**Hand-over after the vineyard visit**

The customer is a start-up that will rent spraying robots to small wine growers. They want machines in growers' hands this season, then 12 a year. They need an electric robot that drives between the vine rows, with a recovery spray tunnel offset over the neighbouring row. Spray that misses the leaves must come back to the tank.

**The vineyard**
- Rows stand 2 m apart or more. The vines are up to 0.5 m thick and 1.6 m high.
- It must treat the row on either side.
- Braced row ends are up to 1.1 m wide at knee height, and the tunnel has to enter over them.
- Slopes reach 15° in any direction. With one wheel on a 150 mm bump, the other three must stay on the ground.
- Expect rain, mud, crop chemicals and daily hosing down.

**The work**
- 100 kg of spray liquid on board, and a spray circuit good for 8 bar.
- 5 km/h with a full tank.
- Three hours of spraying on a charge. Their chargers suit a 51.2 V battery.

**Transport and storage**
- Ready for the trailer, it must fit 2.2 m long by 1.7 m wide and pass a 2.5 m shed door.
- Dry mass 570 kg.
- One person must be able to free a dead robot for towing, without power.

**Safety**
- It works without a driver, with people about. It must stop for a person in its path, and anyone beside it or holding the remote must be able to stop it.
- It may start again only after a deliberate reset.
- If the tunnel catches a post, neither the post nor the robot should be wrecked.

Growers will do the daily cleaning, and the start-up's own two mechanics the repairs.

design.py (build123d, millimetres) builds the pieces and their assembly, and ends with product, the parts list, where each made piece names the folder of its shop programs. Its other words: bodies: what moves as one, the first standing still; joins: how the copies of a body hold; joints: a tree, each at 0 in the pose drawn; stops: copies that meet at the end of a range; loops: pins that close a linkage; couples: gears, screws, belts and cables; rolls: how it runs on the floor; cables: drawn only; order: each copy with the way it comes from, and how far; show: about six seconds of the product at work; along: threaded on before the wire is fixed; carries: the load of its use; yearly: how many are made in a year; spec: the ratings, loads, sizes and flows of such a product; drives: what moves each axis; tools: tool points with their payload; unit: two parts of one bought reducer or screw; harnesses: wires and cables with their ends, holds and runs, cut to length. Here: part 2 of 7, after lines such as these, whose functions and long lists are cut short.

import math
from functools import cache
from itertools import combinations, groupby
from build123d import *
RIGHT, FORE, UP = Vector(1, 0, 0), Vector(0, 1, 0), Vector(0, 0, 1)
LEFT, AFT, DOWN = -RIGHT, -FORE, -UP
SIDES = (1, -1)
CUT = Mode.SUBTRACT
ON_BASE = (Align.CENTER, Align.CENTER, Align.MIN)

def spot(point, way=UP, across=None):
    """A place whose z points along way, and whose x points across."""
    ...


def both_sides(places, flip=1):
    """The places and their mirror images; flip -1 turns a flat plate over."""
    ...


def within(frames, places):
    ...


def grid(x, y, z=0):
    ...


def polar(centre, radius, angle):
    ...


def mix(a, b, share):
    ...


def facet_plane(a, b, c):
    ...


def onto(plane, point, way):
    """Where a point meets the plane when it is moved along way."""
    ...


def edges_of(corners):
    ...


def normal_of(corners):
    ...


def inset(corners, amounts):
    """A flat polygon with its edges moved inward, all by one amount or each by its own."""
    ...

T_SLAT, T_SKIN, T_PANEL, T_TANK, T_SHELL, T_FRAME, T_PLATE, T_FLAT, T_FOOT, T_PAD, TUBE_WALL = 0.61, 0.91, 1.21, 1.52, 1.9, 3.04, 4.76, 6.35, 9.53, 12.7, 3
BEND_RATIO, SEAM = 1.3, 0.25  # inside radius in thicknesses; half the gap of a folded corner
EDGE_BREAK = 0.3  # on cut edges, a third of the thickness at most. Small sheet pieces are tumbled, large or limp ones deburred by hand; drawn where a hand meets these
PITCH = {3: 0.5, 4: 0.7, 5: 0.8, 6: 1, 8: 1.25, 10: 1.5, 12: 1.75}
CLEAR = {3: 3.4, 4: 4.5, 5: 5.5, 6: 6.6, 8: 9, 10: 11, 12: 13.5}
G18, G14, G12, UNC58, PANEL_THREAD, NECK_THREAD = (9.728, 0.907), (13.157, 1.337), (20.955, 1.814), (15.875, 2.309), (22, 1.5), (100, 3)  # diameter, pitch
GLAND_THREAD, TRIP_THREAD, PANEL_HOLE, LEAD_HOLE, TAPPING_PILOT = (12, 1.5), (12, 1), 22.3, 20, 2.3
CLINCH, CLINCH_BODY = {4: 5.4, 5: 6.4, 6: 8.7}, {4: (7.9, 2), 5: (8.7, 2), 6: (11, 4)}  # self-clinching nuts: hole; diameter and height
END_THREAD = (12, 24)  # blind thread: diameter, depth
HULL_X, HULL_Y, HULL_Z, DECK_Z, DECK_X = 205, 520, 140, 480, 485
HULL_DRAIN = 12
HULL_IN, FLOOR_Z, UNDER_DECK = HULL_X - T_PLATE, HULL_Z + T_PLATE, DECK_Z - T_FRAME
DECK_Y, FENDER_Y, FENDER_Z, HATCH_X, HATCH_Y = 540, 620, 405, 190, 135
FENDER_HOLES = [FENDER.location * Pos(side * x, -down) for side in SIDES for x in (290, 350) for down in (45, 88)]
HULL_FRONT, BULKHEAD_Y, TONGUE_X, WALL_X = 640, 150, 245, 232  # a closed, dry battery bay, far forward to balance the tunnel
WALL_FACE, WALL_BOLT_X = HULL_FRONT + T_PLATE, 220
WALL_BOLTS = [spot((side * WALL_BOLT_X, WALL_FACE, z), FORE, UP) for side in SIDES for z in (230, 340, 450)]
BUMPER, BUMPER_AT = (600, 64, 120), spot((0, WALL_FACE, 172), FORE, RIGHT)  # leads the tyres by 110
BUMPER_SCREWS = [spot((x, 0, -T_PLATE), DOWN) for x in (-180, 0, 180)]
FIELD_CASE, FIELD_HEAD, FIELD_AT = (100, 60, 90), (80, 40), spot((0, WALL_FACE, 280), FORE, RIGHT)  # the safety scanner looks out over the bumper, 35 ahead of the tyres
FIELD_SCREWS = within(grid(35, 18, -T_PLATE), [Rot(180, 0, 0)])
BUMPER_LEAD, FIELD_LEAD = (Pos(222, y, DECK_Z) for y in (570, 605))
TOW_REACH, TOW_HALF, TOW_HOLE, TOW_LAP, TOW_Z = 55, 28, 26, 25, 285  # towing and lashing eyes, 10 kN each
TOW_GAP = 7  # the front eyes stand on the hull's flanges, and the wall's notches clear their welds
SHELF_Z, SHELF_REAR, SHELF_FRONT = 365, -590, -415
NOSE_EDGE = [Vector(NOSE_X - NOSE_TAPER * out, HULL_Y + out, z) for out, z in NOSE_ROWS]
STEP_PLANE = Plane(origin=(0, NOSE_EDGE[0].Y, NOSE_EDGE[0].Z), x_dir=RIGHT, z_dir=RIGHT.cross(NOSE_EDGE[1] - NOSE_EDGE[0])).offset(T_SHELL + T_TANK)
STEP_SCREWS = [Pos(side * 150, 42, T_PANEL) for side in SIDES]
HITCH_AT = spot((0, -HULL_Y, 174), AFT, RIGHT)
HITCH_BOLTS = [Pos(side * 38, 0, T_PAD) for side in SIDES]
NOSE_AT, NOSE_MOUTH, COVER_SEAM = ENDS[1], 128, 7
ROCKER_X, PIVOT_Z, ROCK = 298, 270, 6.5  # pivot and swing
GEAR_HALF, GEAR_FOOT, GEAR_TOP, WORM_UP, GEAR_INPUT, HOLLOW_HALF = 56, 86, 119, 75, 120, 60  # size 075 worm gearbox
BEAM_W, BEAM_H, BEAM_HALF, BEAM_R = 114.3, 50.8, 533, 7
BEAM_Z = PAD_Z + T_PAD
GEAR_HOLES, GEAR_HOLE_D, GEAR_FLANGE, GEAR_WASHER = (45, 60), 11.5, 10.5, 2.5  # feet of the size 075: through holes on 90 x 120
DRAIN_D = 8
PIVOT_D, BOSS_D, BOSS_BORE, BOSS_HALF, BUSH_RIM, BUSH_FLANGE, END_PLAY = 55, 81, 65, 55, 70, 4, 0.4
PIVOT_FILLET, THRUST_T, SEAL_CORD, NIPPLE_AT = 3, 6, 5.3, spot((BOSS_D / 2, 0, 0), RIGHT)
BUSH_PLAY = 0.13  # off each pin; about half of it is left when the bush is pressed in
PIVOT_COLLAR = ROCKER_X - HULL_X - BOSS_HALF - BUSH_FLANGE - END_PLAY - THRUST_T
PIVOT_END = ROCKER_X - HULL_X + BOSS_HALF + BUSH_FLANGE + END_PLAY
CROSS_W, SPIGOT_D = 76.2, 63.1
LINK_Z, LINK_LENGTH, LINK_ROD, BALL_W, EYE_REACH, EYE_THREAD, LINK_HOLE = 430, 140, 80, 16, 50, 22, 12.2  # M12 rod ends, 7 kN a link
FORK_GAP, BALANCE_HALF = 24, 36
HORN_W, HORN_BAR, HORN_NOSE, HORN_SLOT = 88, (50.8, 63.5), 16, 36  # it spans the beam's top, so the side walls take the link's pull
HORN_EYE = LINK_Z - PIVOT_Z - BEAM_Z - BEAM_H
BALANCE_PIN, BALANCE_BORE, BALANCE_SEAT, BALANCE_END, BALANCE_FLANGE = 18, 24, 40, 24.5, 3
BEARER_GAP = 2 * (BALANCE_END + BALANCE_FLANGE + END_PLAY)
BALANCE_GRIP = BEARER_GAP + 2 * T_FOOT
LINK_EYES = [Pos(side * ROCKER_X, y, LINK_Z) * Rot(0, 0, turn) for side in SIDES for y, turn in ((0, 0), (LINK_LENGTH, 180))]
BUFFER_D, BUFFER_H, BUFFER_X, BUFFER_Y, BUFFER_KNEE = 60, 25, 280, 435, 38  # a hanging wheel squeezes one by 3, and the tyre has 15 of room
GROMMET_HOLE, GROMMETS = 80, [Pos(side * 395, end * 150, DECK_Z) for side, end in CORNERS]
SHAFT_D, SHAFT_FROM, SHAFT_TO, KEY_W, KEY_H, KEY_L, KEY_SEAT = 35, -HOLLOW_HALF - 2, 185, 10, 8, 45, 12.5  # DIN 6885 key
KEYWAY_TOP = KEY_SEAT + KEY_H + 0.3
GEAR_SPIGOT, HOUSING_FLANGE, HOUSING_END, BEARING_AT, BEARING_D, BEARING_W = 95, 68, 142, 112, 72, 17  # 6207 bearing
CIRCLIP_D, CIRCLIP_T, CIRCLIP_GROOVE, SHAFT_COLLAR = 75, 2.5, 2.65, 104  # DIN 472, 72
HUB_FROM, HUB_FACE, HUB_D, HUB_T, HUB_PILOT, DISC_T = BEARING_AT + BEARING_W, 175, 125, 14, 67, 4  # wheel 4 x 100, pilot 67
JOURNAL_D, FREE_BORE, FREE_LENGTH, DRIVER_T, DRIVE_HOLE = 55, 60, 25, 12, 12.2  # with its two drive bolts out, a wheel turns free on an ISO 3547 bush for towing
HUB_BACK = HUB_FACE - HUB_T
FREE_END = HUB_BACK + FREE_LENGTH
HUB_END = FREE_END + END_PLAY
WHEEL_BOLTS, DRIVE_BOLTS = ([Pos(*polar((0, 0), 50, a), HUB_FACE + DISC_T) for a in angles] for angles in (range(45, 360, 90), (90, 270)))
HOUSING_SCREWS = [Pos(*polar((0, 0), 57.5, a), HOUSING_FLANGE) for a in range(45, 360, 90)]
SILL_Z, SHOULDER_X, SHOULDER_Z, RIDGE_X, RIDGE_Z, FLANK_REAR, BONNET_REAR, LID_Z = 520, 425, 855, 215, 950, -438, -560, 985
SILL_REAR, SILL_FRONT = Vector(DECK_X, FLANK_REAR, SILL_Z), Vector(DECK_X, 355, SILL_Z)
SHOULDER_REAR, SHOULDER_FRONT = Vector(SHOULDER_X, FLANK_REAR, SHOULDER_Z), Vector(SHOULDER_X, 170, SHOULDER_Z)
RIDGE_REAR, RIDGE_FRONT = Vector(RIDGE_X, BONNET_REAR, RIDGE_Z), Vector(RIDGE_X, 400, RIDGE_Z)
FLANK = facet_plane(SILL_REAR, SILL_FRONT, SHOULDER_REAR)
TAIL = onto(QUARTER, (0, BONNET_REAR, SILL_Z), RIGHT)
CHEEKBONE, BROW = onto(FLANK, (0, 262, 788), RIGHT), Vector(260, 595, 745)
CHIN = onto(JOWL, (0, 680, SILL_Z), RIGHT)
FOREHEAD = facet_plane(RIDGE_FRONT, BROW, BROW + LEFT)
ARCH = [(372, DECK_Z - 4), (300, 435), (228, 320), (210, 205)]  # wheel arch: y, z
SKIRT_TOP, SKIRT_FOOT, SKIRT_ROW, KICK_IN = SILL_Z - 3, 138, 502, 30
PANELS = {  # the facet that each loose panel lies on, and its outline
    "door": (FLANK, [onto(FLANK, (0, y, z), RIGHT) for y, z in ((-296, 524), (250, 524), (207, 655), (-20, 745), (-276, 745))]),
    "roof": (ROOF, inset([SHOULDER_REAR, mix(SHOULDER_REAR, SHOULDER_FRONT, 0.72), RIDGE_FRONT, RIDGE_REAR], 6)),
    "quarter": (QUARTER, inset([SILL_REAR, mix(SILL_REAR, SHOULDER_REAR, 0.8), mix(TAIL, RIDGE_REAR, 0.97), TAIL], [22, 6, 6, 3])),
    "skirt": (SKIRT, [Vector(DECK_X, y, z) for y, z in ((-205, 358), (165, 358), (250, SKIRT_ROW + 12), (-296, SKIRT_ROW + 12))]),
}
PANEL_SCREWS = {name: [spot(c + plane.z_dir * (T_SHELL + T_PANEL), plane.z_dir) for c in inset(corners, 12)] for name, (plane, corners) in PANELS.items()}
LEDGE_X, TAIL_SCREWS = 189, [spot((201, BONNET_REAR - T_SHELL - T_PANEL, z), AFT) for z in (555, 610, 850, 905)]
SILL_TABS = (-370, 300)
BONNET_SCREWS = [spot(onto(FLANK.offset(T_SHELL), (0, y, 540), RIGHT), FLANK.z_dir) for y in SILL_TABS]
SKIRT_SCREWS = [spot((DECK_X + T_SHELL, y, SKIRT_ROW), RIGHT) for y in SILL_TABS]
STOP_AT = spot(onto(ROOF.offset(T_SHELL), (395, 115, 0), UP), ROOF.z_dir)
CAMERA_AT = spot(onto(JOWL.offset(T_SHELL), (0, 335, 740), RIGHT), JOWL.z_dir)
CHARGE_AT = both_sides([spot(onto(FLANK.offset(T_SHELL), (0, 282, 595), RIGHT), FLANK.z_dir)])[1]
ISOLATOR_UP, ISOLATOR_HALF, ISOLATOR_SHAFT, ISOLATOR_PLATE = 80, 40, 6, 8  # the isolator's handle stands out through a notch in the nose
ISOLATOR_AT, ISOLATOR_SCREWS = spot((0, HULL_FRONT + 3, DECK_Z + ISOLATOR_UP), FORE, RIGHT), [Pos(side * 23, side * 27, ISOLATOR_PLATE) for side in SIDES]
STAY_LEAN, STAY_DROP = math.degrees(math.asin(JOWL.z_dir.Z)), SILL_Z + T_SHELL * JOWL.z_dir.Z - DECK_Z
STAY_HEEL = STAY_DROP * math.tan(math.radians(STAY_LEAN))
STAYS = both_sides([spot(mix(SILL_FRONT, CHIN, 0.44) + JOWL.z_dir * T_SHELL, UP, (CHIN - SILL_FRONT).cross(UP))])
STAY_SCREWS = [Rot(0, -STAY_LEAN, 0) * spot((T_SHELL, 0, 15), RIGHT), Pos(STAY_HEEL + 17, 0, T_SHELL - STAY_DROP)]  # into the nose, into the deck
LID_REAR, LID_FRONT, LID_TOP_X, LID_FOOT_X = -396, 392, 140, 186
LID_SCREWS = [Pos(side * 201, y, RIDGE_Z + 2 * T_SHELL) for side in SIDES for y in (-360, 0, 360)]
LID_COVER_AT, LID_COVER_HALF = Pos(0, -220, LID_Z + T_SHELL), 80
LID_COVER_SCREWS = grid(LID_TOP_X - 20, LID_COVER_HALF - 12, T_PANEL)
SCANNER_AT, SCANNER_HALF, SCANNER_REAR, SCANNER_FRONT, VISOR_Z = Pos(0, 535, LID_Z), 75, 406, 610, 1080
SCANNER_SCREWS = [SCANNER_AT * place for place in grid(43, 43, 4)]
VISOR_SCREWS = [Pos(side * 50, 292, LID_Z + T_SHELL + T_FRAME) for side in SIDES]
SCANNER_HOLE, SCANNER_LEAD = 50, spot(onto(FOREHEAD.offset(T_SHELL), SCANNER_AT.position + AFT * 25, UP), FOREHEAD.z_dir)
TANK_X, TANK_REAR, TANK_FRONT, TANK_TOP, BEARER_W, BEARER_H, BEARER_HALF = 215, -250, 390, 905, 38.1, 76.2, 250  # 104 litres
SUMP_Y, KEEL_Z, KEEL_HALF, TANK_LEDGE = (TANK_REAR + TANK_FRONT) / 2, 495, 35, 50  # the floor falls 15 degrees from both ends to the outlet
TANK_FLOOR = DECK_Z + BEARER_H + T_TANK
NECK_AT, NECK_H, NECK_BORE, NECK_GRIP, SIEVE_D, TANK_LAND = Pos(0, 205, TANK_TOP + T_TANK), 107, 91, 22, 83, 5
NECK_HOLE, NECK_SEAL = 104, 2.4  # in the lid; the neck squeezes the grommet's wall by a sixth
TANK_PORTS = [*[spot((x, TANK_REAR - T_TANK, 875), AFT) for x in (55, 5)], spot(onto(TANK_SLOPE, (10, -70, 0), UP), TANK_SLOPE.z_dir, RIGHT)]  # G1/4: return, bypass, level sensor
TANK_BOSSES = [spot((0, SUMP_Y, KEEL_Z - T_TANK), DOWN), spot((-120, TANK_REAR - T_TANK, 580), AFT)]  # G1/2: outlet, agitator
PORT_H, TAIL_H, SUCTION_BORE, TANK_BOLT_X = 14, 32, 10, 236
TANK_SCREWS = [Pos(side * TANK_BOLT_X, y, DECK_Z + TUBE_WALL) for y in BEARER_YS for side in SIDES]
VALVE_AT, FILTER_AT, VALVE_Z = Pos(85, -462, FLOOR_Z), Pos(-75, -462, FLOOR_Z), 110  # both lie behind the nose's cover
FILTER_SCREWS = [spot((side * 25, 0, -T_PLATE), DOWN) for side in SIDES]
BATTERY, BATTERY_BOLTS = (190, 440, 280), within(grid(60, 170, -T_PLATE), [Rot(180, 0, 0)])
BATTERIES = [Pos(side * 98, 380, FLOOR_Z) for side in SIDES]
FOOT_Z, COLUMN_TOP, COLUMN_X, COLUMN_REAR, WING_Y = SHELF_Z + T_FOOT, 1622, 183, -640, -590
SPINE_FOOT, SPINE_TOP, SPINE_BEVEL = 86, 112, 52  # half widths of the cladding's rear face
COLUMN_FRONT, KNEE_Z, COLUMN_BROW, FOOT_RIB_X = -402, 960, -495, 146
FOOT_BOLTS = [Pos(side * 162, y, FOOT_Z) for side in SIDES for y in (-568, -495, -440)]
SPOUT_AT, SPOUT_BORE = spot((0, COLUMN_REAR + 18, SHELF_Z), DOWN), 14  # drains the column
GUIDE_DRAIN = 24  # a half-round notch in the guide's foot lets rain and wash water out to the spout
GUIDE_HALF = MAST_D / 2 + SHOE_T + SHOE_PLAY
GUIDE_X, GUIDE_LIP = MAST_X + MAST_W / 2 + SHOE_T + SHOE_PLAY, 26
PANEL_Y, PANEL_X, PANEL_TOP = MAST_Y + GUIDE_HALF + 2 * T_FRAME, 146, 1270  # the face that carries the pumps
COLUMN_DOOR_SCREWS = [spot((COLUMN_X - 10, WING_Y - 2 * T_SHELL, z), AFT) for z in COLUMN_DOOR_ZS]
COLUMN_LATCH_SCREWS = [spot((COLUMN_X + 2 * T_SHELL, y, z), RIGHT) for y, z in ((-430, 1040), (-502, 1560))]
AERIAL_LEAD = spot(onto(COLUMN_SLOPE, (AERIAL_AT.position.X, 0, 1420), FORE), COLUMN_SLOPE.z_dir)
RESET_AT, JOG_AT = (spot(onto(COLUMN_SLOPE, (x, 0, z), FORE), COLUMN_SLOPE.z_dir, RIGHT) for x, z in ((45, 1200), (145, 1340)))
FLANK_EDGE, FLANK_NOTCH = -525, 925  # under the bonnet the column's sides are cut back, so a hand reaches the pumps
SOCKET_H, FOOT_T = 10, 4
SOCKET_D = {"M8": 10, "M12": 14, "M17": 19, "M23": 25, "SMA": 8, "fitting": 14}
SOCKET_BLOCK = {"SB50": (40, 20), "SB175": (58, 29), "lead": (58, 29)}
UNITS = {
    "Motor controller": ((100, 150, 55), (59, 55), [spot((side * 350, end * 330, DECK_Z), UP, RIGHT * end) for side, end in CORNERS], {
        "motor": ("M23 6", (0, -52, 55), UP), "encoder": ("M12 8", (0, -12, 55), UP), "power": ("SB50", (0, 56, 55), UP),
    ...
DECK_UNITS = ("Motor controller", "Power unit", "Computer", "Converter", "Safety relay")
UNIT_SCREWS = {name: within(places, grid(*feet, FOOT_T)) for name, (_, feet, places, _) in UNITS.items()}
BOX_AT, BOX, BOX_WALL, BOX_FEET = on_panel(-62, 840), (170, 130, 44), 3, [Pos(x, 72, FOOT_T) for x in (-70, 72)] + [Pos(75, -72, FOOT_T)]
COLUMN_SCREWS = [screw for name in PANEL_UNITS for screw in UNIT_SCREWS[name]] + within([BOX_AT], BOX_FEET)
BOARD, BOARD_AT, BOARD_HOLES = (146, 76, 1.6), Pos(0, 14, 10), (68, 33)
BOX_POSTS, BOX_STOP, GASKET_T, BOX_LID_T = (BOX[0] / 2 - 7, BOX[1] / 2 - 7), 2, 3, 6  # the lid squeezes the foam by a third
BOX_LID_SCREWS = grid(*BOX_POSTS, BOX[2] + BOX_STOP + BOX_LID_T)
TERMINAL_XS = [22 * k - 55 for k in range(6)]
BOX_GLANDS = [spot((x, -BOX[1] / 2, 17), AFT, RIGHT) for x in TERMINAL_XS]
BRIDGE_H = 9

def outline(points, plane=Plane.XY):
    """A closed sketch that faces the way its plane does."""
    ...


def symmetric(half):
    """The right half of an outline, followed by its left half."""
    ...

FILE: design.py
def bent(points, t, plane):
    """The section of a bent strip whose metal lies left of the path. Corners without a radius get the brake's."""
    flat, near, far = [Vector(p[0], p[1]) for p in points], [], []
    lefts = [UP.cross(b - a).normalized() for a, b in zip(flat, flat[1:])]
    for k, (point, corner) in enumerate(zip(points, flat)):
        m, n = lefts[max(k - 1, 0)], lefts[min(k, len(lefts) - 1)]
        across, turn = corner + (m + n) * (t / (1 + m.dot(n))), math.copysign(t, m.cross(n).Z)
        radius = point[2] if len(point) > 2 else BEND_RATIO * t + max(turn, 0)
        count = 3 if 0 < k < len(lefts) else 2
        near.append((corner.X, corner.Y, radius)[:count])
        far.append((across.X, across.Y, radius - turn)[:count])
    return outline(near + far[::-1], plane)


def overlap(edge, other):
    """The stretch that two edges share along one line, measured on the first; None if they share none."""
    way = (edge[1] - edge[0]).normalized()
    low, high = sorted((p - edge[0]).dot(way) for p in other)
    low, high = max(low, 0), min(high, (edge[1] - edge[0]).length)
    return (low, high) if high - low > 1 and all((p - edge[0]).cross(way).length < 1e-4 for p in other) else None


def fold(t, metal_side, *facets):
    """Sheet-metal feature: a base facet and its flanges. Each flange hangs on an earlier facet by its first edge; other shared edges are open seams."""
    facets, radius = [[Vector(c) for c in facet] for facet in facets], BEND_RATIO * t
    if normal_of(facets[0]).dot(metal_side) < 0:
        facets[0].reverse()
    hinges = []
    for k, facet in enumerate(facets[1:], 1):
        parent, number, edge = next((i, j, e) for i in range(k) for j, e in enumerate(edges_of(facets[i])) if overlap(e, facet[:2]))
        if (edge[1] - edge[0]).dot(facet[1] - facet[0]) > 0:
            facet[:] = [facet[1], facet[0], *facet[:1:-1]]
        hinges.append((parent, number, k, (edge[1] - edge[0]).normalized()))
    normals, trims = [normal_of(f) for f in facets], [[0] * len(f) for f in facets]
    for (i, m, a), (j, n, b) in combinations([(i, m, e) for i, f in enumerate(facets) for m, e in enumerate(edges_of(f))], 2):
        if overlap(a, b):
            trims[i][m] = trims[j][n] = SEAM
    bends = []
    for parent, number, child, way in hinges:
        angle = normals[parent].get_angle(normals[child])
        convex = normals[parent].cross(normals[child]).dot(way) > 0
        trims[parent][number] = trims[child][0] = (radius if convex else radius + t) * math.tan(math.radians(angle / 2))
        bends.append((angle, -radius if convex else radius + t, way if convex else -way))
    flats = [inset(f, trim) for f, trim in zip(facets, trims)]
    solids = [Solid.extrude(Face(Wire.make_polygon(f)), n * t) for f, n in zip(flats, normals)]
    for (parent, number, child, way), (angle, centre, about) in zip(hinges, bends):
        (start, end), normal = edges_of(flats[parent])[number], normals[parent]
        a = start + way * max((flats[child][1] - start).dot(way), 0)
        b = end + way * min((flats[child][0] - end).dot(way), 0)
        solids.append(Solid.revolve(Face(Wire.make_polygon([a, b, b + normal * t, a + normal * t])), angle, Axis(a + normal * centre, about)))
    add(solids[0].fuse(*solids[1:], tol=1e-5))


def break_edges(sheet, size):
    """Sheet-metal feature: chamfers the straight cut edges of a folded sheet on both faces. Size 0 leaves the blank as cut."""
    normals = {}
    for face in sheet.faces().filter_by(GeomType.PLANE):
        for edge in face.edges().filter_by(GeomType.LINE).filter_by(lambda edge: edge.length > 8):
            normals.setdefault(edge, []).append(face.normal_at())
    corners = [(edge @ 0, edge @ 1, *ways) for edge, ways in normals.items() if len(ways) == 2]
    if size:
        add([Solid.extrude(Face(Wire.make_polygon([a, a - m * size, a - n * size])), b - a) for a, b, m, n in corners], mode=CUT)


def break_rim(sheet, t, size):
    """The same all round the outline and the windows of a flat, rolled or simply bent sheet of thickness t."""
    normals = {}
    for face in sheet.faces():
        for edge in face.edges().filter_by(lambda edge: not edge.is_closed and not math.isclose(edge.length, t, rel_tol=0.02)):
            normals.setdefault(edge, []).append(face.normal_at(edge @ 0.5))
    if size:
        chamfer([edge for edge, ways in normals.items() if ways[0].dot(ways[-1]) < 0.9], min(size, t / 3))


def break_holes(sheet, d, size):
    """The same at both mouths of the holes of this diameter, which stay open."""
    if size:
        chamfer(sheet.edges().filter_by(GeomType.CIRCLE).filter_by(lambda edge: edge.is_closed and math.isclose(2 * edge.radius, d)), size)


def turned(start, outside, inside=(), edge=0.5):
    """Half the section of a round piece along z. outside, inside: (diameter, to z) steps from start on. Outer corners are chamfered."""
    def stairs(steps):
        return [Vector(d / 2, z) for (d, to), (_, since) in zip(steps, [(0, start), *steps]) for z in (since, to)]
    corners, points = stairs(outside) + stairs(inside or [(0, outside[-1][1])])[::-1], []
    for k, corner in enumerate(corners):
        a, b = corners[k - 1] - corner, corners[(k + 1) % len(corners)] - corner
        broken = edge and corner.X > 0 and a.cross(b).Z < 0 and min(a.length, b.length) > 2 * edge
        points += [corner + a.normalized() * edge, corner + b.normalized() * edge] if broken else [corner]
    return outline([(p.X, p.Y) for p in points], Plane.XZ)


def box_section(w, h, wall, radius, plane=Plane.XY):
    with BuildSketch(plane) as section:
        RectangleRounded(w, h, radius)
        RectangleRounded(w - 2 * wall, h - 2 * wall, radius - wall, mode=CUT)
    return section.sketch


def oblong(x0, x1, y0, y1, radius=0, plane=Plane.XY):
    return outline([(x, y, radius)[:3 if radius else 2] for x, y in ((x0, y0), (x1, y0), (x1, y1), (x0, y1))], plane)


def centred(w, h, radius=0, plane=Plane.XY):
    return oblong(-w / 2, w / 2, -h / 2, h / 2, radius, plane)


def hexagon(flats, z=0):
    return outline([polar((0, 0), flats / math.sqrt(3), a) for a in range(0, 360, 60)], Plane.XY.offset(z))


def holes(places, d, reach=15):
    """Holes along each place's z, reaching so far to both sides of it."""
    with Locations(*places):
        Cylinder(d / 2, 2 * reach, mode=CUT)


def bosses(places, d, height, mode=Mode.ADD):
    with Locations(*places):
        Cylinder(d / 2, height, align=ON_BASE, mode=mode)


def blind_threads(places, d, depth):
    """Tapped holes, drilled four pitches deeper than the thread."""
    core, floor = (d - PITCH[d]) / 2, depth + 4 * PITCH[d]
    section = [(0, 0), (d / 2, 0), (d / 2, -depth), (core, -depth), (core, -floor), (0, -floor - core * math.tan(math.radians(20)))]
    for place in places:
        revolve(place * outline(section, Plane.XZ), Axis(place), mode=CUT)


def sockets(table):
    for plug, point, way in table.values():
        if plug in SOCKET_BLOCK:
            extrude(centred(*SOCKET_BLOCK[plug], 2, Plane(origin=point, x_dir=RIGHT, z_dir=way)), SOCKET_H)
        else:
            bosses([spot(Vector(point) - way * 3, way)], SOCKET_D[plug.split()[0]], SOCKET_H + 3)


# ======== Hull

def make_hull(edge_break=EDGE_BREAK):
    with BuildPart() as hull:
        extrude(bent(symmetric([(HULL_X, UNDER_DECK), (HULL_X, HULL_Z)])[::-1], T_PLATE, Plane.XZ.offset(-HULL_FRONT)), HULL_FRONT + HULL_Y)
        holes([spot((0, 0, PIVOT_Z), RIGHT)], SPIGOT_D + 0.4, HULL_X)
        extrude(oblong(-50, 50, LINK_Z - BEARER_GAP / 2, LINK_Z + BEARER_GAP / 2, 8, Plane.YZ), HULL_X, both=True, mode=CUT)  # way for the balance bar
        holes(within(BATTERIES, BATTERY_BOLTS), CLEAR[8])
        holes(within([FILTER_AT], FILTER_SCREWS), CLEAR[6])
        holes([VALVE_AT], PANEL_HOLE)
        holes([Pos(side * 170, y, HULL_Z) for side in SIDES for y in (20 - HULL_Y, BULKHEAD_Y - 20, HULL_FRONT - 20)], HULL_DRAIN)  # drains
        break_rim(hull, T_PLATE, edge_break)
        break_holes(hull, HULL_DRAIN, edge_break)
    return hull.part


def end_wall(y, top):
    return outline(symmetric([(HULL_IN, FLOOR_Z, BEND_RATIO * T_PLATE + 0.5), (HULL_IN, top)]), Plane.XZ.offset(-y))


def make_rear_wall(edge_break=EDGE_BREAK):
    with BuildPart() as wall:
        extrude(end_wall(T_PLATE - HULL_Y, SHELF_Z - T_FOOT), T_PLATE)
        extrude(oblong(-140, 140, 214, 312, 20, Plane.XZ), HULL_Y, mode=CUT)  # a hand reaches the drain valve and the filter
        holes(within([HITCH_AT], HITCH_BOLTS), CLEAR[12], 25)
        break_rim(wall, T_PLATE, edge_break)
    return wall.part


def make_bulkhead():
    with BuildPart() as wall:  # parts the batteries from the wet half of the hull
        extrude(end_wall(BULKHEAD_Y, UNDER_DECK), T_FRAME)
    return wall.part


def make_hull_flange():
    with BuildPart() as flange:
        extrude(outline([(HULL_X, HULL_Z + 12), (WALL_X, HULL_Z + 12, 5), (WALL_X, UNDER_DECK), (HULL_X, UNDER_DECK)], Plane.XZ), T_FOOT / 2, both=True)
        holes(within([Pos(0, -HULL_FRONT, 0)], WALL_BOLTS), 8)
    return flange.part


def make_front_wall(edge_break=EDGE_BREAK):
    root, low, high = WALL_BOLT_X - T_FOOT / 2 - TOW_GAP, TOW_Z - TOW_HALF - TOW_GAP, TOW_Z + TOW_HALF + TOW_GAP
    edge = [(WALL_X, HULL_Z), (WALL_X, low), (root, low), (root, high), (WALL_X, high), (WALL_X, UNDER_DECK - 1)]
    with BuildPart() as wall:  # comes off to let the batteries slide out
        extrude(outline(symmetric([(x, z, 5) for x, z in edge]), Plane.XZ.offset(-HULL_FRONT)), -T_PLATE)
        holes(WALL_BOLTS, CLEAR[8])
        holes(within([BUMPER_AT], BUMPER_SCREWS), CLEAR[6])
        holes(within([FIELD_AT], FIELD_SCREWS), CLEAR[5])
        break_rim(wall, T_PLATE, edge_break)
    return wall.part


def make_shelf(edge_break=EDGE_BREAK):
    with BuildPart() as shelf:
        extrude(oblong(-HULL_IN, HULL_IN, SHELF_REAR, SHELF_FRONT, 5, Plane.XY.offset(SHELF_Z)), -T_FOOT)
        holes(FOOT_BOLTS, CLEAR[12], 25)
        break_rim(shelf, T_FOOT, edge_break)
    return shelf.part


def across(a, b):
    """The facet between an edge on the right and its mirror image, from a's side to b's."""
    a, b = Vector(a), Vector(b)
    return [(-a.X, a.Y, a.Z), a, b, (-b.X, b.Y, b.Z)]


def pair(facet):
    """A facet on the right and its mirror image."""
    return facet, [(-c.X, c.Y, c.Z) for c in map(Vector, facet)]


def make_hull_nose(edge_break=EDGE_BREAK):
    """A chin and two cheeks, whose rims carry the cover."""
    root, step, tip, heel = NOSE_EDGE
    creases = [(mix(a, b, 0.1), mix(b, a, 0.1)) for a, b in ((root, step), (step, tip))]
    rims = [rim for a, b in creases for rim in pair([a, b, (NOSE_MOUTH, b.Y, b.Z), (NOSE_MOUTH, a.Y, a.Z)])]
    with BuildPart() as nose:
        fold(T_SHELL, DOWN, across(tip, heel), *pair([tip, heel, root, step]), *rims)
        holes(within([STEP_PLANE.location], STEP_SCREWS), CLINCH[4], 6)
        break_edges(nose, edge_break)
    return nose.part


def make_nose_cover(edge_break=EDGE_BREAK):
    lifted = inset([(0, p.Y, p.Z) for p in NOSE_EDGE], [-T_SHELL, -T_SHELL, 3, 3])
    root, step, tip, _ = (Vector(p.X - COVER_SEAM, q.Y, q.Z) for p, q in zip(NOSE_EDGE, lifted))
    *rest, last = symmetric([tuple(p) for p in (step, mix(step, tip, 0.8), tip + LEFT * 14)])
    with BuildPart() as cover:
        fold(T_TANK, FORE, [last, *rest], across(step, root))
        holes(within([STEP_PLANE.location], STEP_SCREWS), CLEAR[4], 6)
        break_edges(cover, edge_break)
    return cover.part


def make_step_plate(edge_break=EDGE_BREAK):
    with BuildPart() as plate:
        extrude(outline(symmetric([(183, 7, 4), (158, 71, 12)])), T_PANEL)
        holes(STEP_SCREWS, CLEAR[4])
        break_rim(plate, T_PANEL, edge_break)
    return plate.part


def make_hitch_plate():
    with BuildPart() as plate:
        extrude(centred(118, 46, 6), T_PAD)
        holes(HITCH_BOLTS, CLEAR[12])
    return plate.part


def make_tow_eye():
    with BuildPart() as eye:
        extrude(outline([(0, -TOW_HALF), (TOW_REACH + TOW_HALF, -TOW_HALF, TOW_HALF), (TOW_REACH + TOW_HALF, TOW_HALF, TOW_HALF), (0, TOW_HALF)]), T_FOOT / 2, both=True)
        holes([Pos(TOW_REACH, 0)], TOW_HOLE)
    return eye.part


def make_buffer_seat():
    wall, tip, half = BUFFER_X - HULL_X, -BUFFER_D / 2 - 4, BUFFER_KNEE + 7
    with BuildPart() as seat:  # leans with the rocker at its stop, so the beam meets the buffer squarely
        extrude(outline([(wall, -half), (wall, half), (tip, half, 4), (tip, -half, 4)]), -T_FOOT)
        holes([Location()], 10)
    return seat.part


def make_buffer_knee():
    wall, tip = BUFFER_X - HULL_X, -BUFFER_D / 2
    with BuildPart() as knee:  # leads the seat's load down the hull's side
        extrude(outline([(tip, 0), (wall, 0), (wall, 250), (wall - 7, 250, 3), (wall - 30, 16, 10), (tip, 7, 3)], Plane.XZ), T_PLATE / 2, both=True)
    return knee.part


def make_isolator_bracket():
    with BuildPart() as bracket:
        extrude(bent(symmetric([(ISOLATOR_HALF + 5, -30), (ISOLATOR_HALF + 5, 0)]), T_FRAME, Plane.XZ.offset(ISOLATOR_HALF)), -ISOLATOR_HALF - ISOLATOR_UP)
        holes([Location()], 12)
        holes(ISOLATOR_SCREWS, CLINCH[4], 12)
    return bracket.part


def make_deck(edge_break=EDGE_BREAK):
    """Deck, fenders and sills in one sheet. A tongue roofs the battery bay; the hatch over the wet bay is open toward the column."""
    edge, sill = DECK_X - 10, (FLANK_REAR + 15, SILL_FRONT.Y - 15)
    tongue = WALL_FACE + 3
    top = symmetric([(x, y, UNDER_DECK) for x, y in ((DECK_X, -DECK_Y), (DECK_X, DECK_Y), (TONGUE_X, DECK_Y), (TONGUE_X, tongue))])
    fenders = [across((edge, -DECK_Y, UNDER_DECK), (edge, -FENDER_Y, FENDER_Z)),
               *pair([(TONGUE_X + 4, DECK_Y, UNDER_DECK), (edge, DECK_Y, UNDER_DECK), (edge, FENDER_Y, FENDER_Z), (TONGUE_X + 4, FENDER_Y, FENDER_Z)])]
    sills = pair([(DECK_X, sill[0], UNDER_DECK), (DECK_X, sill[1], UNDER_DECK), (DECK_X, sill[1], SILL_Z), (DECK_X, sill[0], SILL_Z)])
    tabs = [tab for y in SILL_TABS for tab in pair([onto(FLANK, (0, y + dy, SILL_Z + dz), RIGHT) for dy, dz in ((-28, 0), (28, 0), (28, 35), (-28, 35))])]
    with BuildPart() as deck:
        fold(T_FRAME, UP, top, *fenders, *sills, *tabs)
        extrude(oblong(-HATCH_X, HATCH_X, -FENDER_Y - 20, HATCH_Y, 4), SILL_Z, mode=CUT)
        holes(GROMMETS, GROMMET_HOLE)
        holes([BUMPER_LEAD, FIELD_LEAD], LEAD_HOLE)
        holes(FENDER_HOLES, CLEAR[6], 8)
        break_holes(deck, CLEAR[6], edge_break)
        extrude([centred(62, 33, 3, Plane(UNITS["Power unit"][2][0] * Pos(place.position.X, 0))) for place in BATTERIES], -T_FRAME, mode=CUT)  # the power unit covers these
        holes(LINK_EYES[::2], 30, 60)  # a socket reaches the link bolts
        extrude([centred(32, 56, 15, Plane(eye * Pos(0, 12))) for eye in LINK_EYES[1::2]], 60, mode=CUT)
        holes(TANK_SCREWS + both_sides(BONNET_SCREWS + SKIRT_SCREWS) + within(STAYS, STAY_SCREWS[1:]), CLINCH[6], 8)
        holes([p for name in DECK_UNITS for p in UNIT_SCREWS[name]], CLINCH[5])
        holes(both_sides(PANEL_SCREWS["skirt"][2:]), CLINCH[4], 8)
        break_edges(deck, edge_break)
    return deck.part


def make_cross_tube():
    with BuildPart() as tube:
        extrude(box_section(CROSS_W, CROSS_W, T_FLAT, 9), HULL_IN, both=True)
    return tube.part


def make_pivot_pin():
    with BuildPart() as pin:
        revolve(turned(-35, [(SPIGOT_D, 0), (75, PIVOT_COLLAR), (PIVOT_D - BUSH_PLAY, PIVOT_END)], edge=1), Axis.Z)
        fillet(pin.edges().filter_by(GeomType.CIRCLE).filter_by_position(Axis.Z, PIVOT_COLLAR - 0.1, PIVOT_COLLAR + 0.1).sort_by(SortBy.RADIUS)[0], PIVOT_FILLET)
        blind_threads([Pos(0, 0, PIVOT_END)], *END_THREAD)
    return pin.part


def make_thrust_ring():
    bore, relief = PIVOT_D / 2, PIVOT_FILLET + 0.2
    with BuildPart() as ring:  # its chamfer bridges the pin's fillet
        revolve(outline([(bore + relief, 0), (BOSS_D / 2, 0), (BOSS_D / 2, THRUST_T), (bore, THRUST_T), (bore, relief)], Plane.XZ), Axis.Z)
    return ring.part


def make_balance_bearer():
    with BuildPart() as bearer:  # one above and one below the bar lead its pin's load into the hull's sides
        extrude(centred(2 * HULL_IN, 2 * BALANCE_HALF), T_FOOT / 2, both=True)
        Hole(BALANCE_PIN / 2)
    return bearer.part


def make_balance_bar():
    tip = ROCKER_X + 19
    with BuildPart() as bar:  # two of these hold each rod end between them
        extrude(outline(symmetric([(0, -BALANCE_HALF, 100), (tip, -17, 10), (tip, 17, 10), (0, BALANCE_HALF, 100)])), T_FOOT / 2, both=True)
        Hole(BALANCE_SEAT / 2 + 0.15)
        holes([Pos(side * ROCKER_X, 0, 0) for side in SIDES], LINK_HOLE)
    return bar.part


def make_balance_boss():
    with BuildPart() as boss:
        revolve(turned(-BALANCE_END, [(BALANCE_SEAT, -FORK_GAP / 2), (50, FORK_GAP / 2), (BALANCE_SEAT, BALANCE_END)]), Axis.Z)
        Hole(BALANCE_BORE / 2)
    return boss.part


def make_balance_pin():
    return headed_pin(BALANCE_PIN, BALANCE_GRIP, BUSH_PLAY)


def make_link_spacer():
    height = (FORK_GAP - BALL_W) / 2
    with BuildPart() as spacer:
        revolve(turned(0, [(17, height)], edge=0.3), Axis.Z)
        Hole(LINK_HOLE / 2)
    return spacer.part


# ======== Rockers and wheel ends

def make_rocker_beam():
    with BuildPart() as beam:
        extrude(box_section(BEAM_W, BEAM_H, T_PLATE, BEAM_R, Plane.XZ), BEAM_HALF, both=True)
        holes([Pos(0, end * 355, -BEAM_H / 2) for end in SIDES], DRAIN_D, 6)  # closed above, drained below
    return beam.part


def make_beam_cap():
    with BuildPart() as cap:
        extrude(centred(BEAM_W - 3, BEAM_H - 3, BEAM_R - 1), T_FRAME)
    return cap.part


def make_gearbox_pad():
    with BuildPart() as pad:
        extrude(centred(2 * GEAR_HALF + 6, 2 * GEAR_FOOT - 12, 6), T_PAD)
        holes(grid(*GEAR_HOLES), 10)
    return pad.part


def make_rocker_lug():
    with BuildPart() as lug:
        extrude(outline(symmetric([(46, -56, 46), (80, BEAM_Z)])), T_FOOT / 2, both=True)
        holes([Location()], BOSS_D + 0.2)
    return lug.part


def make_rocker_boss():
    with BuildPart() as boss:
        revolve(turned(-BOSS_HALF, [(BOSS_D, BOSS_HALF)], [(BOSS_BORE, BOSS_HALF)], 1), Axis.Z)
        holes([NIPPLE_AT], 6, 10)
    return boss.part


def make_link_horn():
    length, height = HORN_BAR
    with BuildPart() as horn:
        extrude(oblong(-HORN_NOSE, length - HORN_NOSE, 0, height, 0, Plane.YZ), HORN_W / 2, both=True)
        extrude(oblong(-HORN_NOSE, HORN_SLOT - HORN_NOSE, HORN_EYE - FORK_GAP / 2, HORN_EYE + FORK_GAP / 2, 0, Plane.YZ), HORN_W, both=True, mode=CUT)
        bosses([Location()], 12, HORN_EYE, CUT)
        bosses([Pos(0, 0, HORN_EYE)], LINK_HOLE, height, CUT)
    return horn.part


def make_wheel_shaft(stock=0):
    """The hub clamps the wheel bearing to the collar. The shaft floats endwise in the gearbox."""
    steps = [(SHAFT_D - 0.05, SHAFT_COLLAR), (43, BEARING_AT), (SHAFT_D + 0.02, HUB_FROM), (SHAFT_D - 0.03, SHAFT_TO)]
    with BuildPart() as shaft:
        revolve(turned(SHAFT_FROM, [(round(d) + stock if stock else d, to) for d, to in steps], edge=1 + stock / 2), Axis.Z)
        blind_threads([Pos(0, 0, SHAFT_TO), spot((0, 0, SHAFT_FROM), DOWN)], *END_THREAD)
        with BuildSketch(Plane.YZ.offset(KEY_SEAT)):
            with Locations((0, SHAFT_FROM), (0, SHAFT_TO)):
                SlotCenterToCenter(2 * KEY_L, KEY_W, rotation=90)
        extrude(amount=KEY_H, mode=CUT)
    return shaft.part


def make_bearing_housing():
    """Pilot, circlip groove and bearing seat (N7) are bored from the gearbox's side."""
    bores = [(GEAR_SPIGOT, GEAR_HALF + 4), (BEARING_D + 0.2, BEARING_AT - CIRCLIP_GROOVE), (CIRCLIP_D, BEARING_AT), (BEARING_D - 0.02, HUB_FROM), (64, HOUSING_END - 9), (BEARING_D, HOUSING_END)]
    with BuildPart() as housing:
        revolve(turned(GEAR_HALF, [(138, HOUSING_FLANGE), (94, HOUSING_END)], bores, 0.8), Axis.Z)
        holes(HOUSING_SCREWS, CLEAR[8])
    return housing.part


def make_wheel_hub():
    steps = [(47, HUB_FROM + 2), (JOURNAL_D, HUB_BACK - DRIVER_T), (HUB_D, HUB_BACK), (JOURNAL_D - 0.05, HUB_END)]
    with BuildPart() as hub:
        revolve(turned(HUB_FROM, steps, [(SHAFT_D, HUB_END)], 0.8), Axis.Z)
        extrude(oblong(0, KEYWAY_TOP, -KEY_W / 2, KEY_W / 2), HUB_END, mode=CUT)
        holes(DRIVE_BOLTS, 12, DISC_T + HUB_T + DRIVER_T)
    return hub.part


def make_wheel_flange():
    with BuildPart() as flange:  # the drive bolts clamp it to the hub
        revolve(turned(HUB_BACK, [(HUB_D, HUB_FACE), (HUB_PILOT - 0.1, FREE_END)], [(FREE_BORE, FREE_END)], 0.8), Axis.Z)
        holes(WHEEL_BOLTS, 12, 20)
        holes(DRIVE_BOLTS, DRIVE_HOLE, 20)
    return flange.part


def make_keeper(d=HUB_PILOT - 1, t=T_FLAT, screw=END_THREAD[0]):
    with BuildPart() as keeper:
        Cylinder(d / 2, t, align=ON_BASE)
        Hole(CLEAR[screw] / 2)
    return keeper.part


def make_pivot_cap():
    return make_keeper(BOSS_D)


# ======== Bonnet and skirts

def on_facet(plane, corners):
    return [tuple(plane.to_local_coords(c))[:2] for c in corners]


@cache
def make_bonnet_side_right(edge_break=EDGE_BREAK):
    with BuildPart() as side:
        fold(T_SHELL, RIGHT, [SILL_REAR, SILL_FRONT, CHEEKBONE, SHOULDER_FRONT, SHOULDER_REAR],
             [SHOULDER_REAR, SHOULDER_FRONT, RIDGE_FRONT, RIDGE_REAR],
             [SILL_REAR, SHOULDER_REAR, RIDGE_REAR, TAIL],
             [SHOULDER_FRONT, RIDGE_FRONT, CHEEKBONE],
             [TAIL, RIDGE_REAR, (LEDGE_X, BONNET_REAR, RIDGE_Z), (LEDGE_X, BONNET_REAR, SILL_Z)],
             [RIDGE_REAR, RIDGE_FRONT + AFT * 6, (LEDGE_X, RIDGE_FRONT.Y - 6, RIDGE_Z), (LEDGE_X, BONNET_REAR, RIDGE_Z)])
        for name in ("door", "roof", "quarter"):
            plane, corners = PANELS[name]
            extrude(outline([(*p, 10) for p in on_facet(plane, inset(corners, 24))], plane), 3, both=True, mode=CUT)  # service opening
            holes(PANEL_SCREWS[name], CLINCH[4], 5)
        holes(BONNET_SCREWS, CLEAR[6] + 0.4, 5)
        holes(LID_SCREWS + TAIL_SCREWS, CLINCH[4], 5)
        holes([STOP_AT], PANEL_HOLE, 5)
        break_edges(side, edge_break)
    return side.part


def make_bonnet_side_left(edge_break=EDGE_BREAK):
    with BuildPart() as side:
        mirror(make_bonnet_side_right(edge_break), Plane.YZ)
        holes([CHARGE_AT], PANEL_HOLE, 5)
    return side.part

def make_bonnet_nose(edge_break=EDGE_BREAK):
    front = facet_plane(BROW, BROW + RIGHT, CHIN)
    notch = Plane(onto(front, ISOLATOR_AT.position, FORE), RIGHT, front.z_dir)
    with BuildPart() as nose:
        fold(T_SHELL, FORE, across(BROW, CHIN), across(BROW, RIDGE_FRONT), *pair([BROW, CHIN, SILL_FRONT, CHEEKBONE]), *pair([BROW, RIDGE_FRONT, CHEEKBONE]))
        holes(both_sides([CAMERA_AT]), PANEL_HOLE, 5)
        holes([SCANNER_LEAD], SCANNER_HOLE, 5)
        holes(within(STAYS, STAY_SCREWS[:1]), CLINCH[6], 5)
        extrude(oblong(-ISOLATOR_HALF, ISOLATOR_HALF, -ISOLATOR_HALF, ISOLATOR_UP, 6, notch), 5, both=True, mode=CUT)  # open below, so the bonnet lifts off
        break_edges(nose, edge_break)
    return nose.part


def make_nose_stay():
    with BuildPart() as stay:
        extrude(bent([polar((0, 0), 26, 90 + STAY_LEAN), (STAY_HEEL, -STAY_DROP), (STAY_HEEL + 26, -STAY_DROP)], T_SHELL, Plane.XZ), 11, both=True)
        holes(STAY_SCREWS, CLEAR[6], 5)
    return stay.part


def loose_panel(name, edge_break):
    plane, corners = PANELS[name]
    with BuildPart() as panel:
        extrude(outline([(*p, 5) for p in on_facet(plane, corners)]), T_PANEL / 2, both=True)
        holes([Pos(*p) for p in on_facet(plane, inset(corners, 12))], CLEAR[4])
        break_rim(panel, T_PANEL, edge_break)
    return panel.part


def make_door(edge_break=EDGE_BREAK):
    return loose_panel("door", edge_break)


def make_roof_panel(edge_break=EDGE_BREAK):
    return loose_panel("roof", edge_break)


def make_quarter_panel(edge_break=EDGE_BREAK):
    return loose_panel("quarter", edge_break)


def make_tail_panel(edge_break=EDGE_BREAK):
    with BuildPart() as panel:
        extrude(outline([(LEDGE_X, SILL_Z, 3), (TAIL.X, SILL_Z, 3), (RIDGE_X + 2, RIDGE_Z - 10, 3), (LEDGE_X, RIDGE_Z - 10, 3)], Plane.XZ), T_PANEL / 2, both=True)
        holes(within([Pos(0, -BONNET_REAR, 0)], TAIL_SCREWS), CLEAR[4])
        break_rim(panel, T_PANEL, edge_break)
    return panel.part


def make_skirt_panel(edge_break=EDGE_BREAK):
    return loose_panel("skirt", edge_break)


@cache
def make_skirt_right(edge_break=EDGE_BREAK):
    front, rear = ([Vector(DECK_X, end * y, z) for y, z in ARCH] for end in SIDES)
    top = [(DECK_X, FLANK_REAR, ARCH[0][1]), (DECK_X, FLANK_REAR, SKIRT_TOP), (DECK_X, SILL_FRONT.Y, SKIRT_TOP)]
    liners = [[mix(a, b, 0.04), mix(a, b, 0.96), mix(a, b, 0.85) + LEFT * 45, mix(a, b, 0.15) + LEFT * 45] for arch in (front, rear) for a, b in zip(arch, arch[1:])]
    kick = [front[-1], rear[-1], (DECK_X - KICK_IN, -195, SKIRT_FOOT), (DECK_X - KICK_IN, 195, SKIRT_FOOT)]
    with BuildPart() as skirt:
        fold(T_SHELL, RIGHT, [*front, *rear[::-1], *top], kick, *liners)
        holes(PANEL_SCREWS["skirt"][:2], CLINCH[4], 5)
        holes(PANEL_SCREWS["skirt"][2:], CLEAR[4], 5)
        holes(SKIRT_SCREWS, CLEAR[6], 5)
        break_edges(skirt, edge_break)
    return skirt.part


def other_hand(shape, plane):
    with BuildPart() as piece:
        mirror(shape, plane)
    return piece.part


def make_skirt_left(edge_break=EDGE_BREAK):
    return other_hand(make_skirt_right(edge_break), Plane.YZ)


def make_sill_rib(edge_break=EDGE_BREAK):
    kick = facet_plane(Vector(DECK_X - KICK_IN, 0, SKIRT_FOOT), Vector(DECK_X - KICK_IN, 1, SKIRT_FOOT), Vector(DECK_X, 0, ARCH[-1][1])).offset(T_SHELL)
    crest = [Vector(DECK_X + 10, end * 155, 166) for end in SIDES]
    with BuildPart() as rib:
        fold(T_SHELL, RIGHT, *[[*crest, *[onto(kick, (0, -end * half, z), RIGHT) for end in SIDES]] for half, z in ((128, 196), (165, 143))])
        break_edges(rib, edge_break)
    return rib.part


def lengthwise(a, b, rear, front):
    """The facet between two (x, z) points, from one y to another."""
    return [(a[0], rear, a[1]), (a[0], front, a[1]), (b[0], front, b[1]), (b[0], rear, b[1])]


def make_lid(edge_break=EDGE_BREAK):
    top, foot, rim = (LID_TOP_X, LID_Z), (LID_FOOT_X, RIDGE_Z + T_SHELL), (RIDGE_X - 2, RIDGE_Z + T_SHELL)
    with BuildPart() as lid:
        fold(T_SHELL, UP, across((LID_TOP_X, LID_REAR, LID_Z), (LID_TOP_X, LID_FRONT, LID_Z)),
             *pair(lengthwise(top, foot, LID_REAR, LID_FRONT)), *pair(lengthwise(foot, rim, LID_REAR, LID_FRONT)),
             across((LID_TOP_X, LID_FRONT, LID_Z), (foot[0], LID_FRONT, foot[1])))
        holes([Pos(0, NECK_AT.position.Y, LID_Z)], NECK_HOLE)
        holes(LID_SCREWS, CLEAR[4], 5)
        holes(VISOR_SCREWS + within([LID_COVER_AT], LID_COVER_SCREWS), CLINCH[4], 6)
        extrude(centred(200, 110, 10, Plane(LID_COVER_AT)), -T_SHELL, mode=CUT)  # a hand reaches the tank's return hoses
        break_edges(lid, edge_break)
    return lid.part


def make_lid_cover(edge_break=EDGE_BREAK):
    eave = mix(Vector(LID_TOP_X, 0), Vector(LID_FOOT_X, RIDGE_Z + T_SHELL - LID_Z), 0.85)
    outward = T_SHELL * math.tan(math.radians((eave - (LID_TOP_X, 0)).get_angle(RIGHT) / 2))
    with BuildPart() as cover:
        extrude(bent(symmetric([(eave.X + outward, eave.Y), (LID_TOP_X + outward, 0)])[::-1], T_PANEL, Plane.XZ), LID_COVER_HALF, both=True)
        holes(LID_COVER_SCREWS, CLEAR[4])
        break_rim(cover, T_PANEL, edge_break)
    return cover.part


def make_scanner_plate():
    with BuildPart() as plate:
        extrude(oblong(-SCANNER_HALF, SCANNER_HALF, SCANNER_REAR, SCANNER_FRONT, 0, Plane.XY.offset(LID_Z)), -T_FRAME)
        holes([SCANNER_AT], 24)
        holes(SCANNER_SCREWS, CLINCH[5])
    return plate.part


def make_scanner_cheek():
    foot = [tuple(onto(FOREHEAD.offset(T_SHELL), (0, y, 0), UP))[1:] for y in (545, SCANNER_REAR)]
    with BuildPart() as cheek:
        extrude(outline([(SCANNER_REAR, LID_Z), (SCANNER_FRONT, LID_Z), (SCANNER_FRONT, LID_Z - 23), *foot], Plane.YZ), T_FRAME / 2, both=True)
    return cheek.part


def make_visor(edge_break=EDGE_BREAK):
    foot = LID_Z + T_SHELL
    toe, heel, crest, peak = ((SCANNER_HALF, y, z) for y, z in ((278, foot), (308, foot), (435, VISOR_Z), (SCANNER_FRONT, VISOR_Z)))
    with BuildPart() as visor:
        fold(T_FRAME, UP, across(heel, crest), across(heel, toe), across(crest, peak),
             *pair([mix(Vector(heel), Vector(crest), 0.15), crest, (SCANNER_HALF, 470, 1033), (SCANNER_HALF, 470, foot + 1), (SCANNER_HALF, 337, foot + 1)]))
        holes(VISOR_SCREWS, CLEAR[4], 5)
        break_edges(visor, edge_break)
    return visor.part


# ======== Tank and spray controller

def make_tank_floor():
    half = TANK_FRONT - SUMP_Y
    section = symmetric([(half + TANK_LAND, TANK_FLOOR), (half - TANK_LEDGE, TANK_FLOOR), (KEEL_HALF, KEEL_Z)])
    with BuildPart() as floor:
        extrude(bent([(SUMP_Y + y, z) for y, z in section], T_TANK, Plane.YZ), TANK_X, both=True)
        holes(TANK_BOSSES[:1], 22)
        holes(TANK_PORTS[2:], 14)
    return floor.part


def make_tank_side():
    half, ledge = TANK_FRONT - SUMP_Y, TANK_FLOOR - T_TANK
    corners = [(KEEL_HALF, KEEL_Z - TANK_LAND, 10), (half - TANK_LEDGE + 6, ledge), (half + TANK_LAND, ledge), (half + TANK_LAND, TANK_TOP + TANK_LAND, 5)]
    with BuildPart() as side:
        extrude(outline(symmetric(corners), Plane.YZ), T_TANK / 2, both=True)
    return side.part


def make_tank_top():
    """Top and end walls. They stand on the floor between the sides, so every seam is a fillet weld."""
    rear, front, top = TANK_REAR - T_TANK, TANK_FRONT + T_TANK, TANK_TOP + T_TANK
    with BuildPart() as lid:
        extrude(bent([(front, TANK_FLOOR), (front, top), (rear, top), (rear, TANK_FLOOR)], T_TANK, Plane.YZ), TANK_X, both=True)
        holes([NECK_AT], SIEVE_D + 1)
        holes(TANK_BOSSES[1:], 22)
        holes(TANK_PORTS[:2], 14)
    return lid.part


def make_tank_bearer():
    with BuildPart() as bearer:
        extrude(box_section(BEARER_W, BEARER_H, TUBE_WALL, 5, Plane.YZ), BEARER_HALF, both=True)
        ends = [Pos(side * TANK_BOLT_X, 0, 0) for side in SIDES]
        holes(ends, CLEAR[6], BEARER_H)
        bosses(ends, 12, BEARER_H, CUT)
    return bearer.part


def make_tank_neck():
    with BuildPart() as neck:
        revolve(turned(0, [(NECK_THREAD[0], NECK_H)], [(NECK_BORE, NECK_H)], 1.5), Axis.Z)
    return neck.part


def make_tank_sieve():
    with BuildPart() as sieve:
        revolve(turned(-100, [(SIEVE_D, 0), (NECK_BORE - 1, NECK_H - 0.5)], [(0, -98), (SIEVE_D - 3, 2), (NECK_BORE - 4, NECK_H - 0.5)], 0), Axis.Z)
        holes(grid(16, 16, -99), 24)
    return sieve.part


def make_tank_port():
    with BuildPart() as port:
        revolve(turned(0, [(27, PORT_H)]), Axis.Z)
        Hole(G14[0] / 2)  # G1/4
    return port.part


def make_tank_boss():
    with BuildPart() as boss:
        revolve(turned(0, [(33, PORT_H)]), Axis.Z)
        Hole(G12[0] / 2)  # G1/2
    return boss.part


def make_controller_box():
    w, h, depth = BOX
    seats = within([BOARD_AT], grid(*BOARD_HOLES))
    rests = [BOARD_AT * Pos(mix(a, b, 0.5), -BOARD_HOLES[1]) for a, b in zip(TERMINAL_XS, TERMINAL_XS[1:])]
    with BuildPart() as box:
        extrude(centred(w, h, 6), depth)
        extrude(centred(w - 2 * BOX_WALL, h - 2 * BOX_WALL, 3, Plane.XY.offset(BOX_WALL)), depth, mode=CUT)
        bosses(grid(*BOX_POSTS), 13, depth)
        bosses(grid(*BOX_POSTS), 6.5, depth + BOX_STOP)
        bosses(within(seats + rests, [Rot(180, 0, 0)]), 7, BOARD_AT.position.Z)
        for foot in BOX_FEET:
            extrude(centred(18, 20, 3, Plane(foot)), -FOOT_T)
        holes(BOX_FEET, CLEAR[5], FOOT_T)
        holes(BOX_LID_SCREWS, TAPPING_PILOT, 18)
        holes(seats, TAPPING_PILOT, 9)
        holes(BOX_GLANDS, GLAND_THREAD[0] + 0.4, 8)
    return box.part


def make_controller_lid():
    with BuildPart() as lid:
        extrude(centred(*BOX[:2], 6, Plane.XY.offset(BOX[2] + BOX_STOP)), BOX_LID_T)
        holes(BOX_LID_SCREWS, CLEAR[3])
    return lid.part


def make_box_gasket():
    w, h, _ = BOX
    with BuildPart() as gasket:  # closed-cell EPDM, drawn unsqueezed; it runs round each screw
        extrude(box_section(w, h, BOX_WALL + 1, 6), GASKET_T)
        bosses(grid(*BOX_POSTS), 13, GASKET_T)
        holes(grid(*BOX_POSTS), 6.5)
    return gasket.part


def make_spray_board():
    with BuildPart() as board:
        extrude(centred(*BOARD[:2]), BOARD[2])
        holes(grid(*BOARD_HOLES), 3.2)
    return board.part


def make_tie_bridge():
    with BuildPart() as bridge:
        extrude(outline(symmetric([(6, 5, 1.5), (6, 0), (22, 0), (16, BRIDGE_H, 3)]), Plane.XZ), T_PLATE / 2, both=True)
    return bridge.part


# ======== Column and mast

def make_column_foot(edge_break=EDGE_BREAK):
    with BuildPart() as foot:
        extrude(outline(symmetric([(FOOT_RIB_X + 8, COLUMN_REAR - 6, 5), (FOOT_RIB_X + 14, WING_Y - 6, 5), (HULL_IN - 4, WING_Y - 6, 8), (HULL_IN - 4, SHELF_FRONT, 8)]), Plane.XY.offset(SHELF_Z)), T_FOOT)
        holes(FOOT_BOLTS, CLEAR[12])
        holes([SPOUT_AT], SPOUT_BORE)
        break_rim(foot, T_FOOT, edge_break)
    return foot.part


def make_foot_spout():
    with BuildPart() as spout:
        revolve(turned(0, [(20, 20)]), Axis.Z)
        Hole(SPOUT_BORE / 2)
    return spout.part


def make_foot_rib():
    with BuildPart() as rib:
        extrude(outline([(0, 0), (-48, 0), (-48, 8, 3), (-8, 56, 3), (0, 56)], Plane.YZ), T_PLATE / 2, both=True)
    return rib.part


def make_mast_guide():
    half = [(GUIDE_X - GUIDE_LIP, GUIDE_HALF), (GUIDE_X, GUIDE_HALF), (GUIDE_X, -GUIDE_HALF)]
    with BuildPart() as guide:
        extrude(bent(symmetric(half), T_FRAME, Plane.XY), COLUMN_TOP - FOOT_Z)
        holes([spot((0, -GUIDE_HALF, 0), AFT, DOWN)], GUIDE_DRAIN)
    return guide.part


def make_pump_panel():
    with BuildPart() as panel:  # closes the guide into a box
        extrude(oblong(-PANEL_X, PANEL_X, FOOT_Z, PANEL_TOP, 3, Plane.XZ.offset(-PANEL_Y)), T_FRAME)
        holes(COLUMN_SCREWS, CLINCH[5])
    return panel.part


def make_column_gusset():
    with BuildPart() as gusset:
        extrude(outline([(0, 0), (108, 0), (108, 15, 3), (15, 330, 3), (0, 330)], Plane.YZ), T_PLATE / 2, both=True)
    return gusset.part


def column_flank(foot):
    """The column's side, from the given height up."""
    return [Vector(COLUMN_X, y, z) for y, z in ((WING_Y, foot), (WING_Y, COLUMN_TOP), (COLUMN_BROW, COLUMN_TOP), (COLUMN_FRONT, KNEE_Z), (COLUMN_FRONT, foot))]


def make_cladding(edge_break=EDGE_BREAK):
    spine = [Vector(SPINE_FOOT, COLUMN_REAR, FOOT_Z), Vector(SPINE_TOP, COLUMN_REAR, COLUMN_TOP)]
    crease = [p + Vector(SPINE_BEVEL, WING_Y - COLUMN_REAR, 0) for p in spine]
    wing = [*crease, (COLUMN_X, WING_Y, COLUMN_TOP), (COLUMN_X, WING_Y, DECK_Z - 10), crease[0] + RIGHT * 12]
    flank = [*column_flank(DECK_Z + 5)[:4], *[(COLUMN_X, y, z) for y, z in ((COLUMN_FRONT, FLANK_NOTCH), (FLANK_EDGE, FLANK_NOTCH - 30), (FLANK_EDGE, DECK_Z + 5))]]
    with BuildPart() as cladding:
        fold(T_SHELL, AFT, across(*spine), *pair([*spine, *crease[::-1]]), *pair(wing), *pair(flank))
        window = inset(column_flank(KNEE_Z)[:4], [22, 30, 34, 45])
        extrude(outline([(p.Y, p.Z, 12) for p in window], Plane.YZ.offset(COLUMN_X)), 3, both=True, mode=CUT)  # behind the door
        holes(COLUMN_DOOR_SCREWS + COLUMN_LATCH_SCREWS, CLINCH[4], 5)
        break_edges(cladding, edge_break)
    return cladding.part


def make_column_front(edge_break=EDGE_BREAK):
    x = COLUMN_X + T_SHELL / 2  # laps half the cladding's edge, for the corner weld
    with BuildPart() as front:
        fold(T_SHELL, FORE, across((x, COLUMN_FRONT, KNEE_Z), mix(Vector(x, COLUMN_FRONT, KNEE_Z), Vector(x, COLUMN_BROW, COLUMN_TOP), 0.999)))
        holes([AERIAL_LEAD], LEAD_HOLE)
        holes([RESET_AT, JOG_AT], PANEL_HOLE)
        break_rim(front, T_SHELL, edge_break)
    return front.part
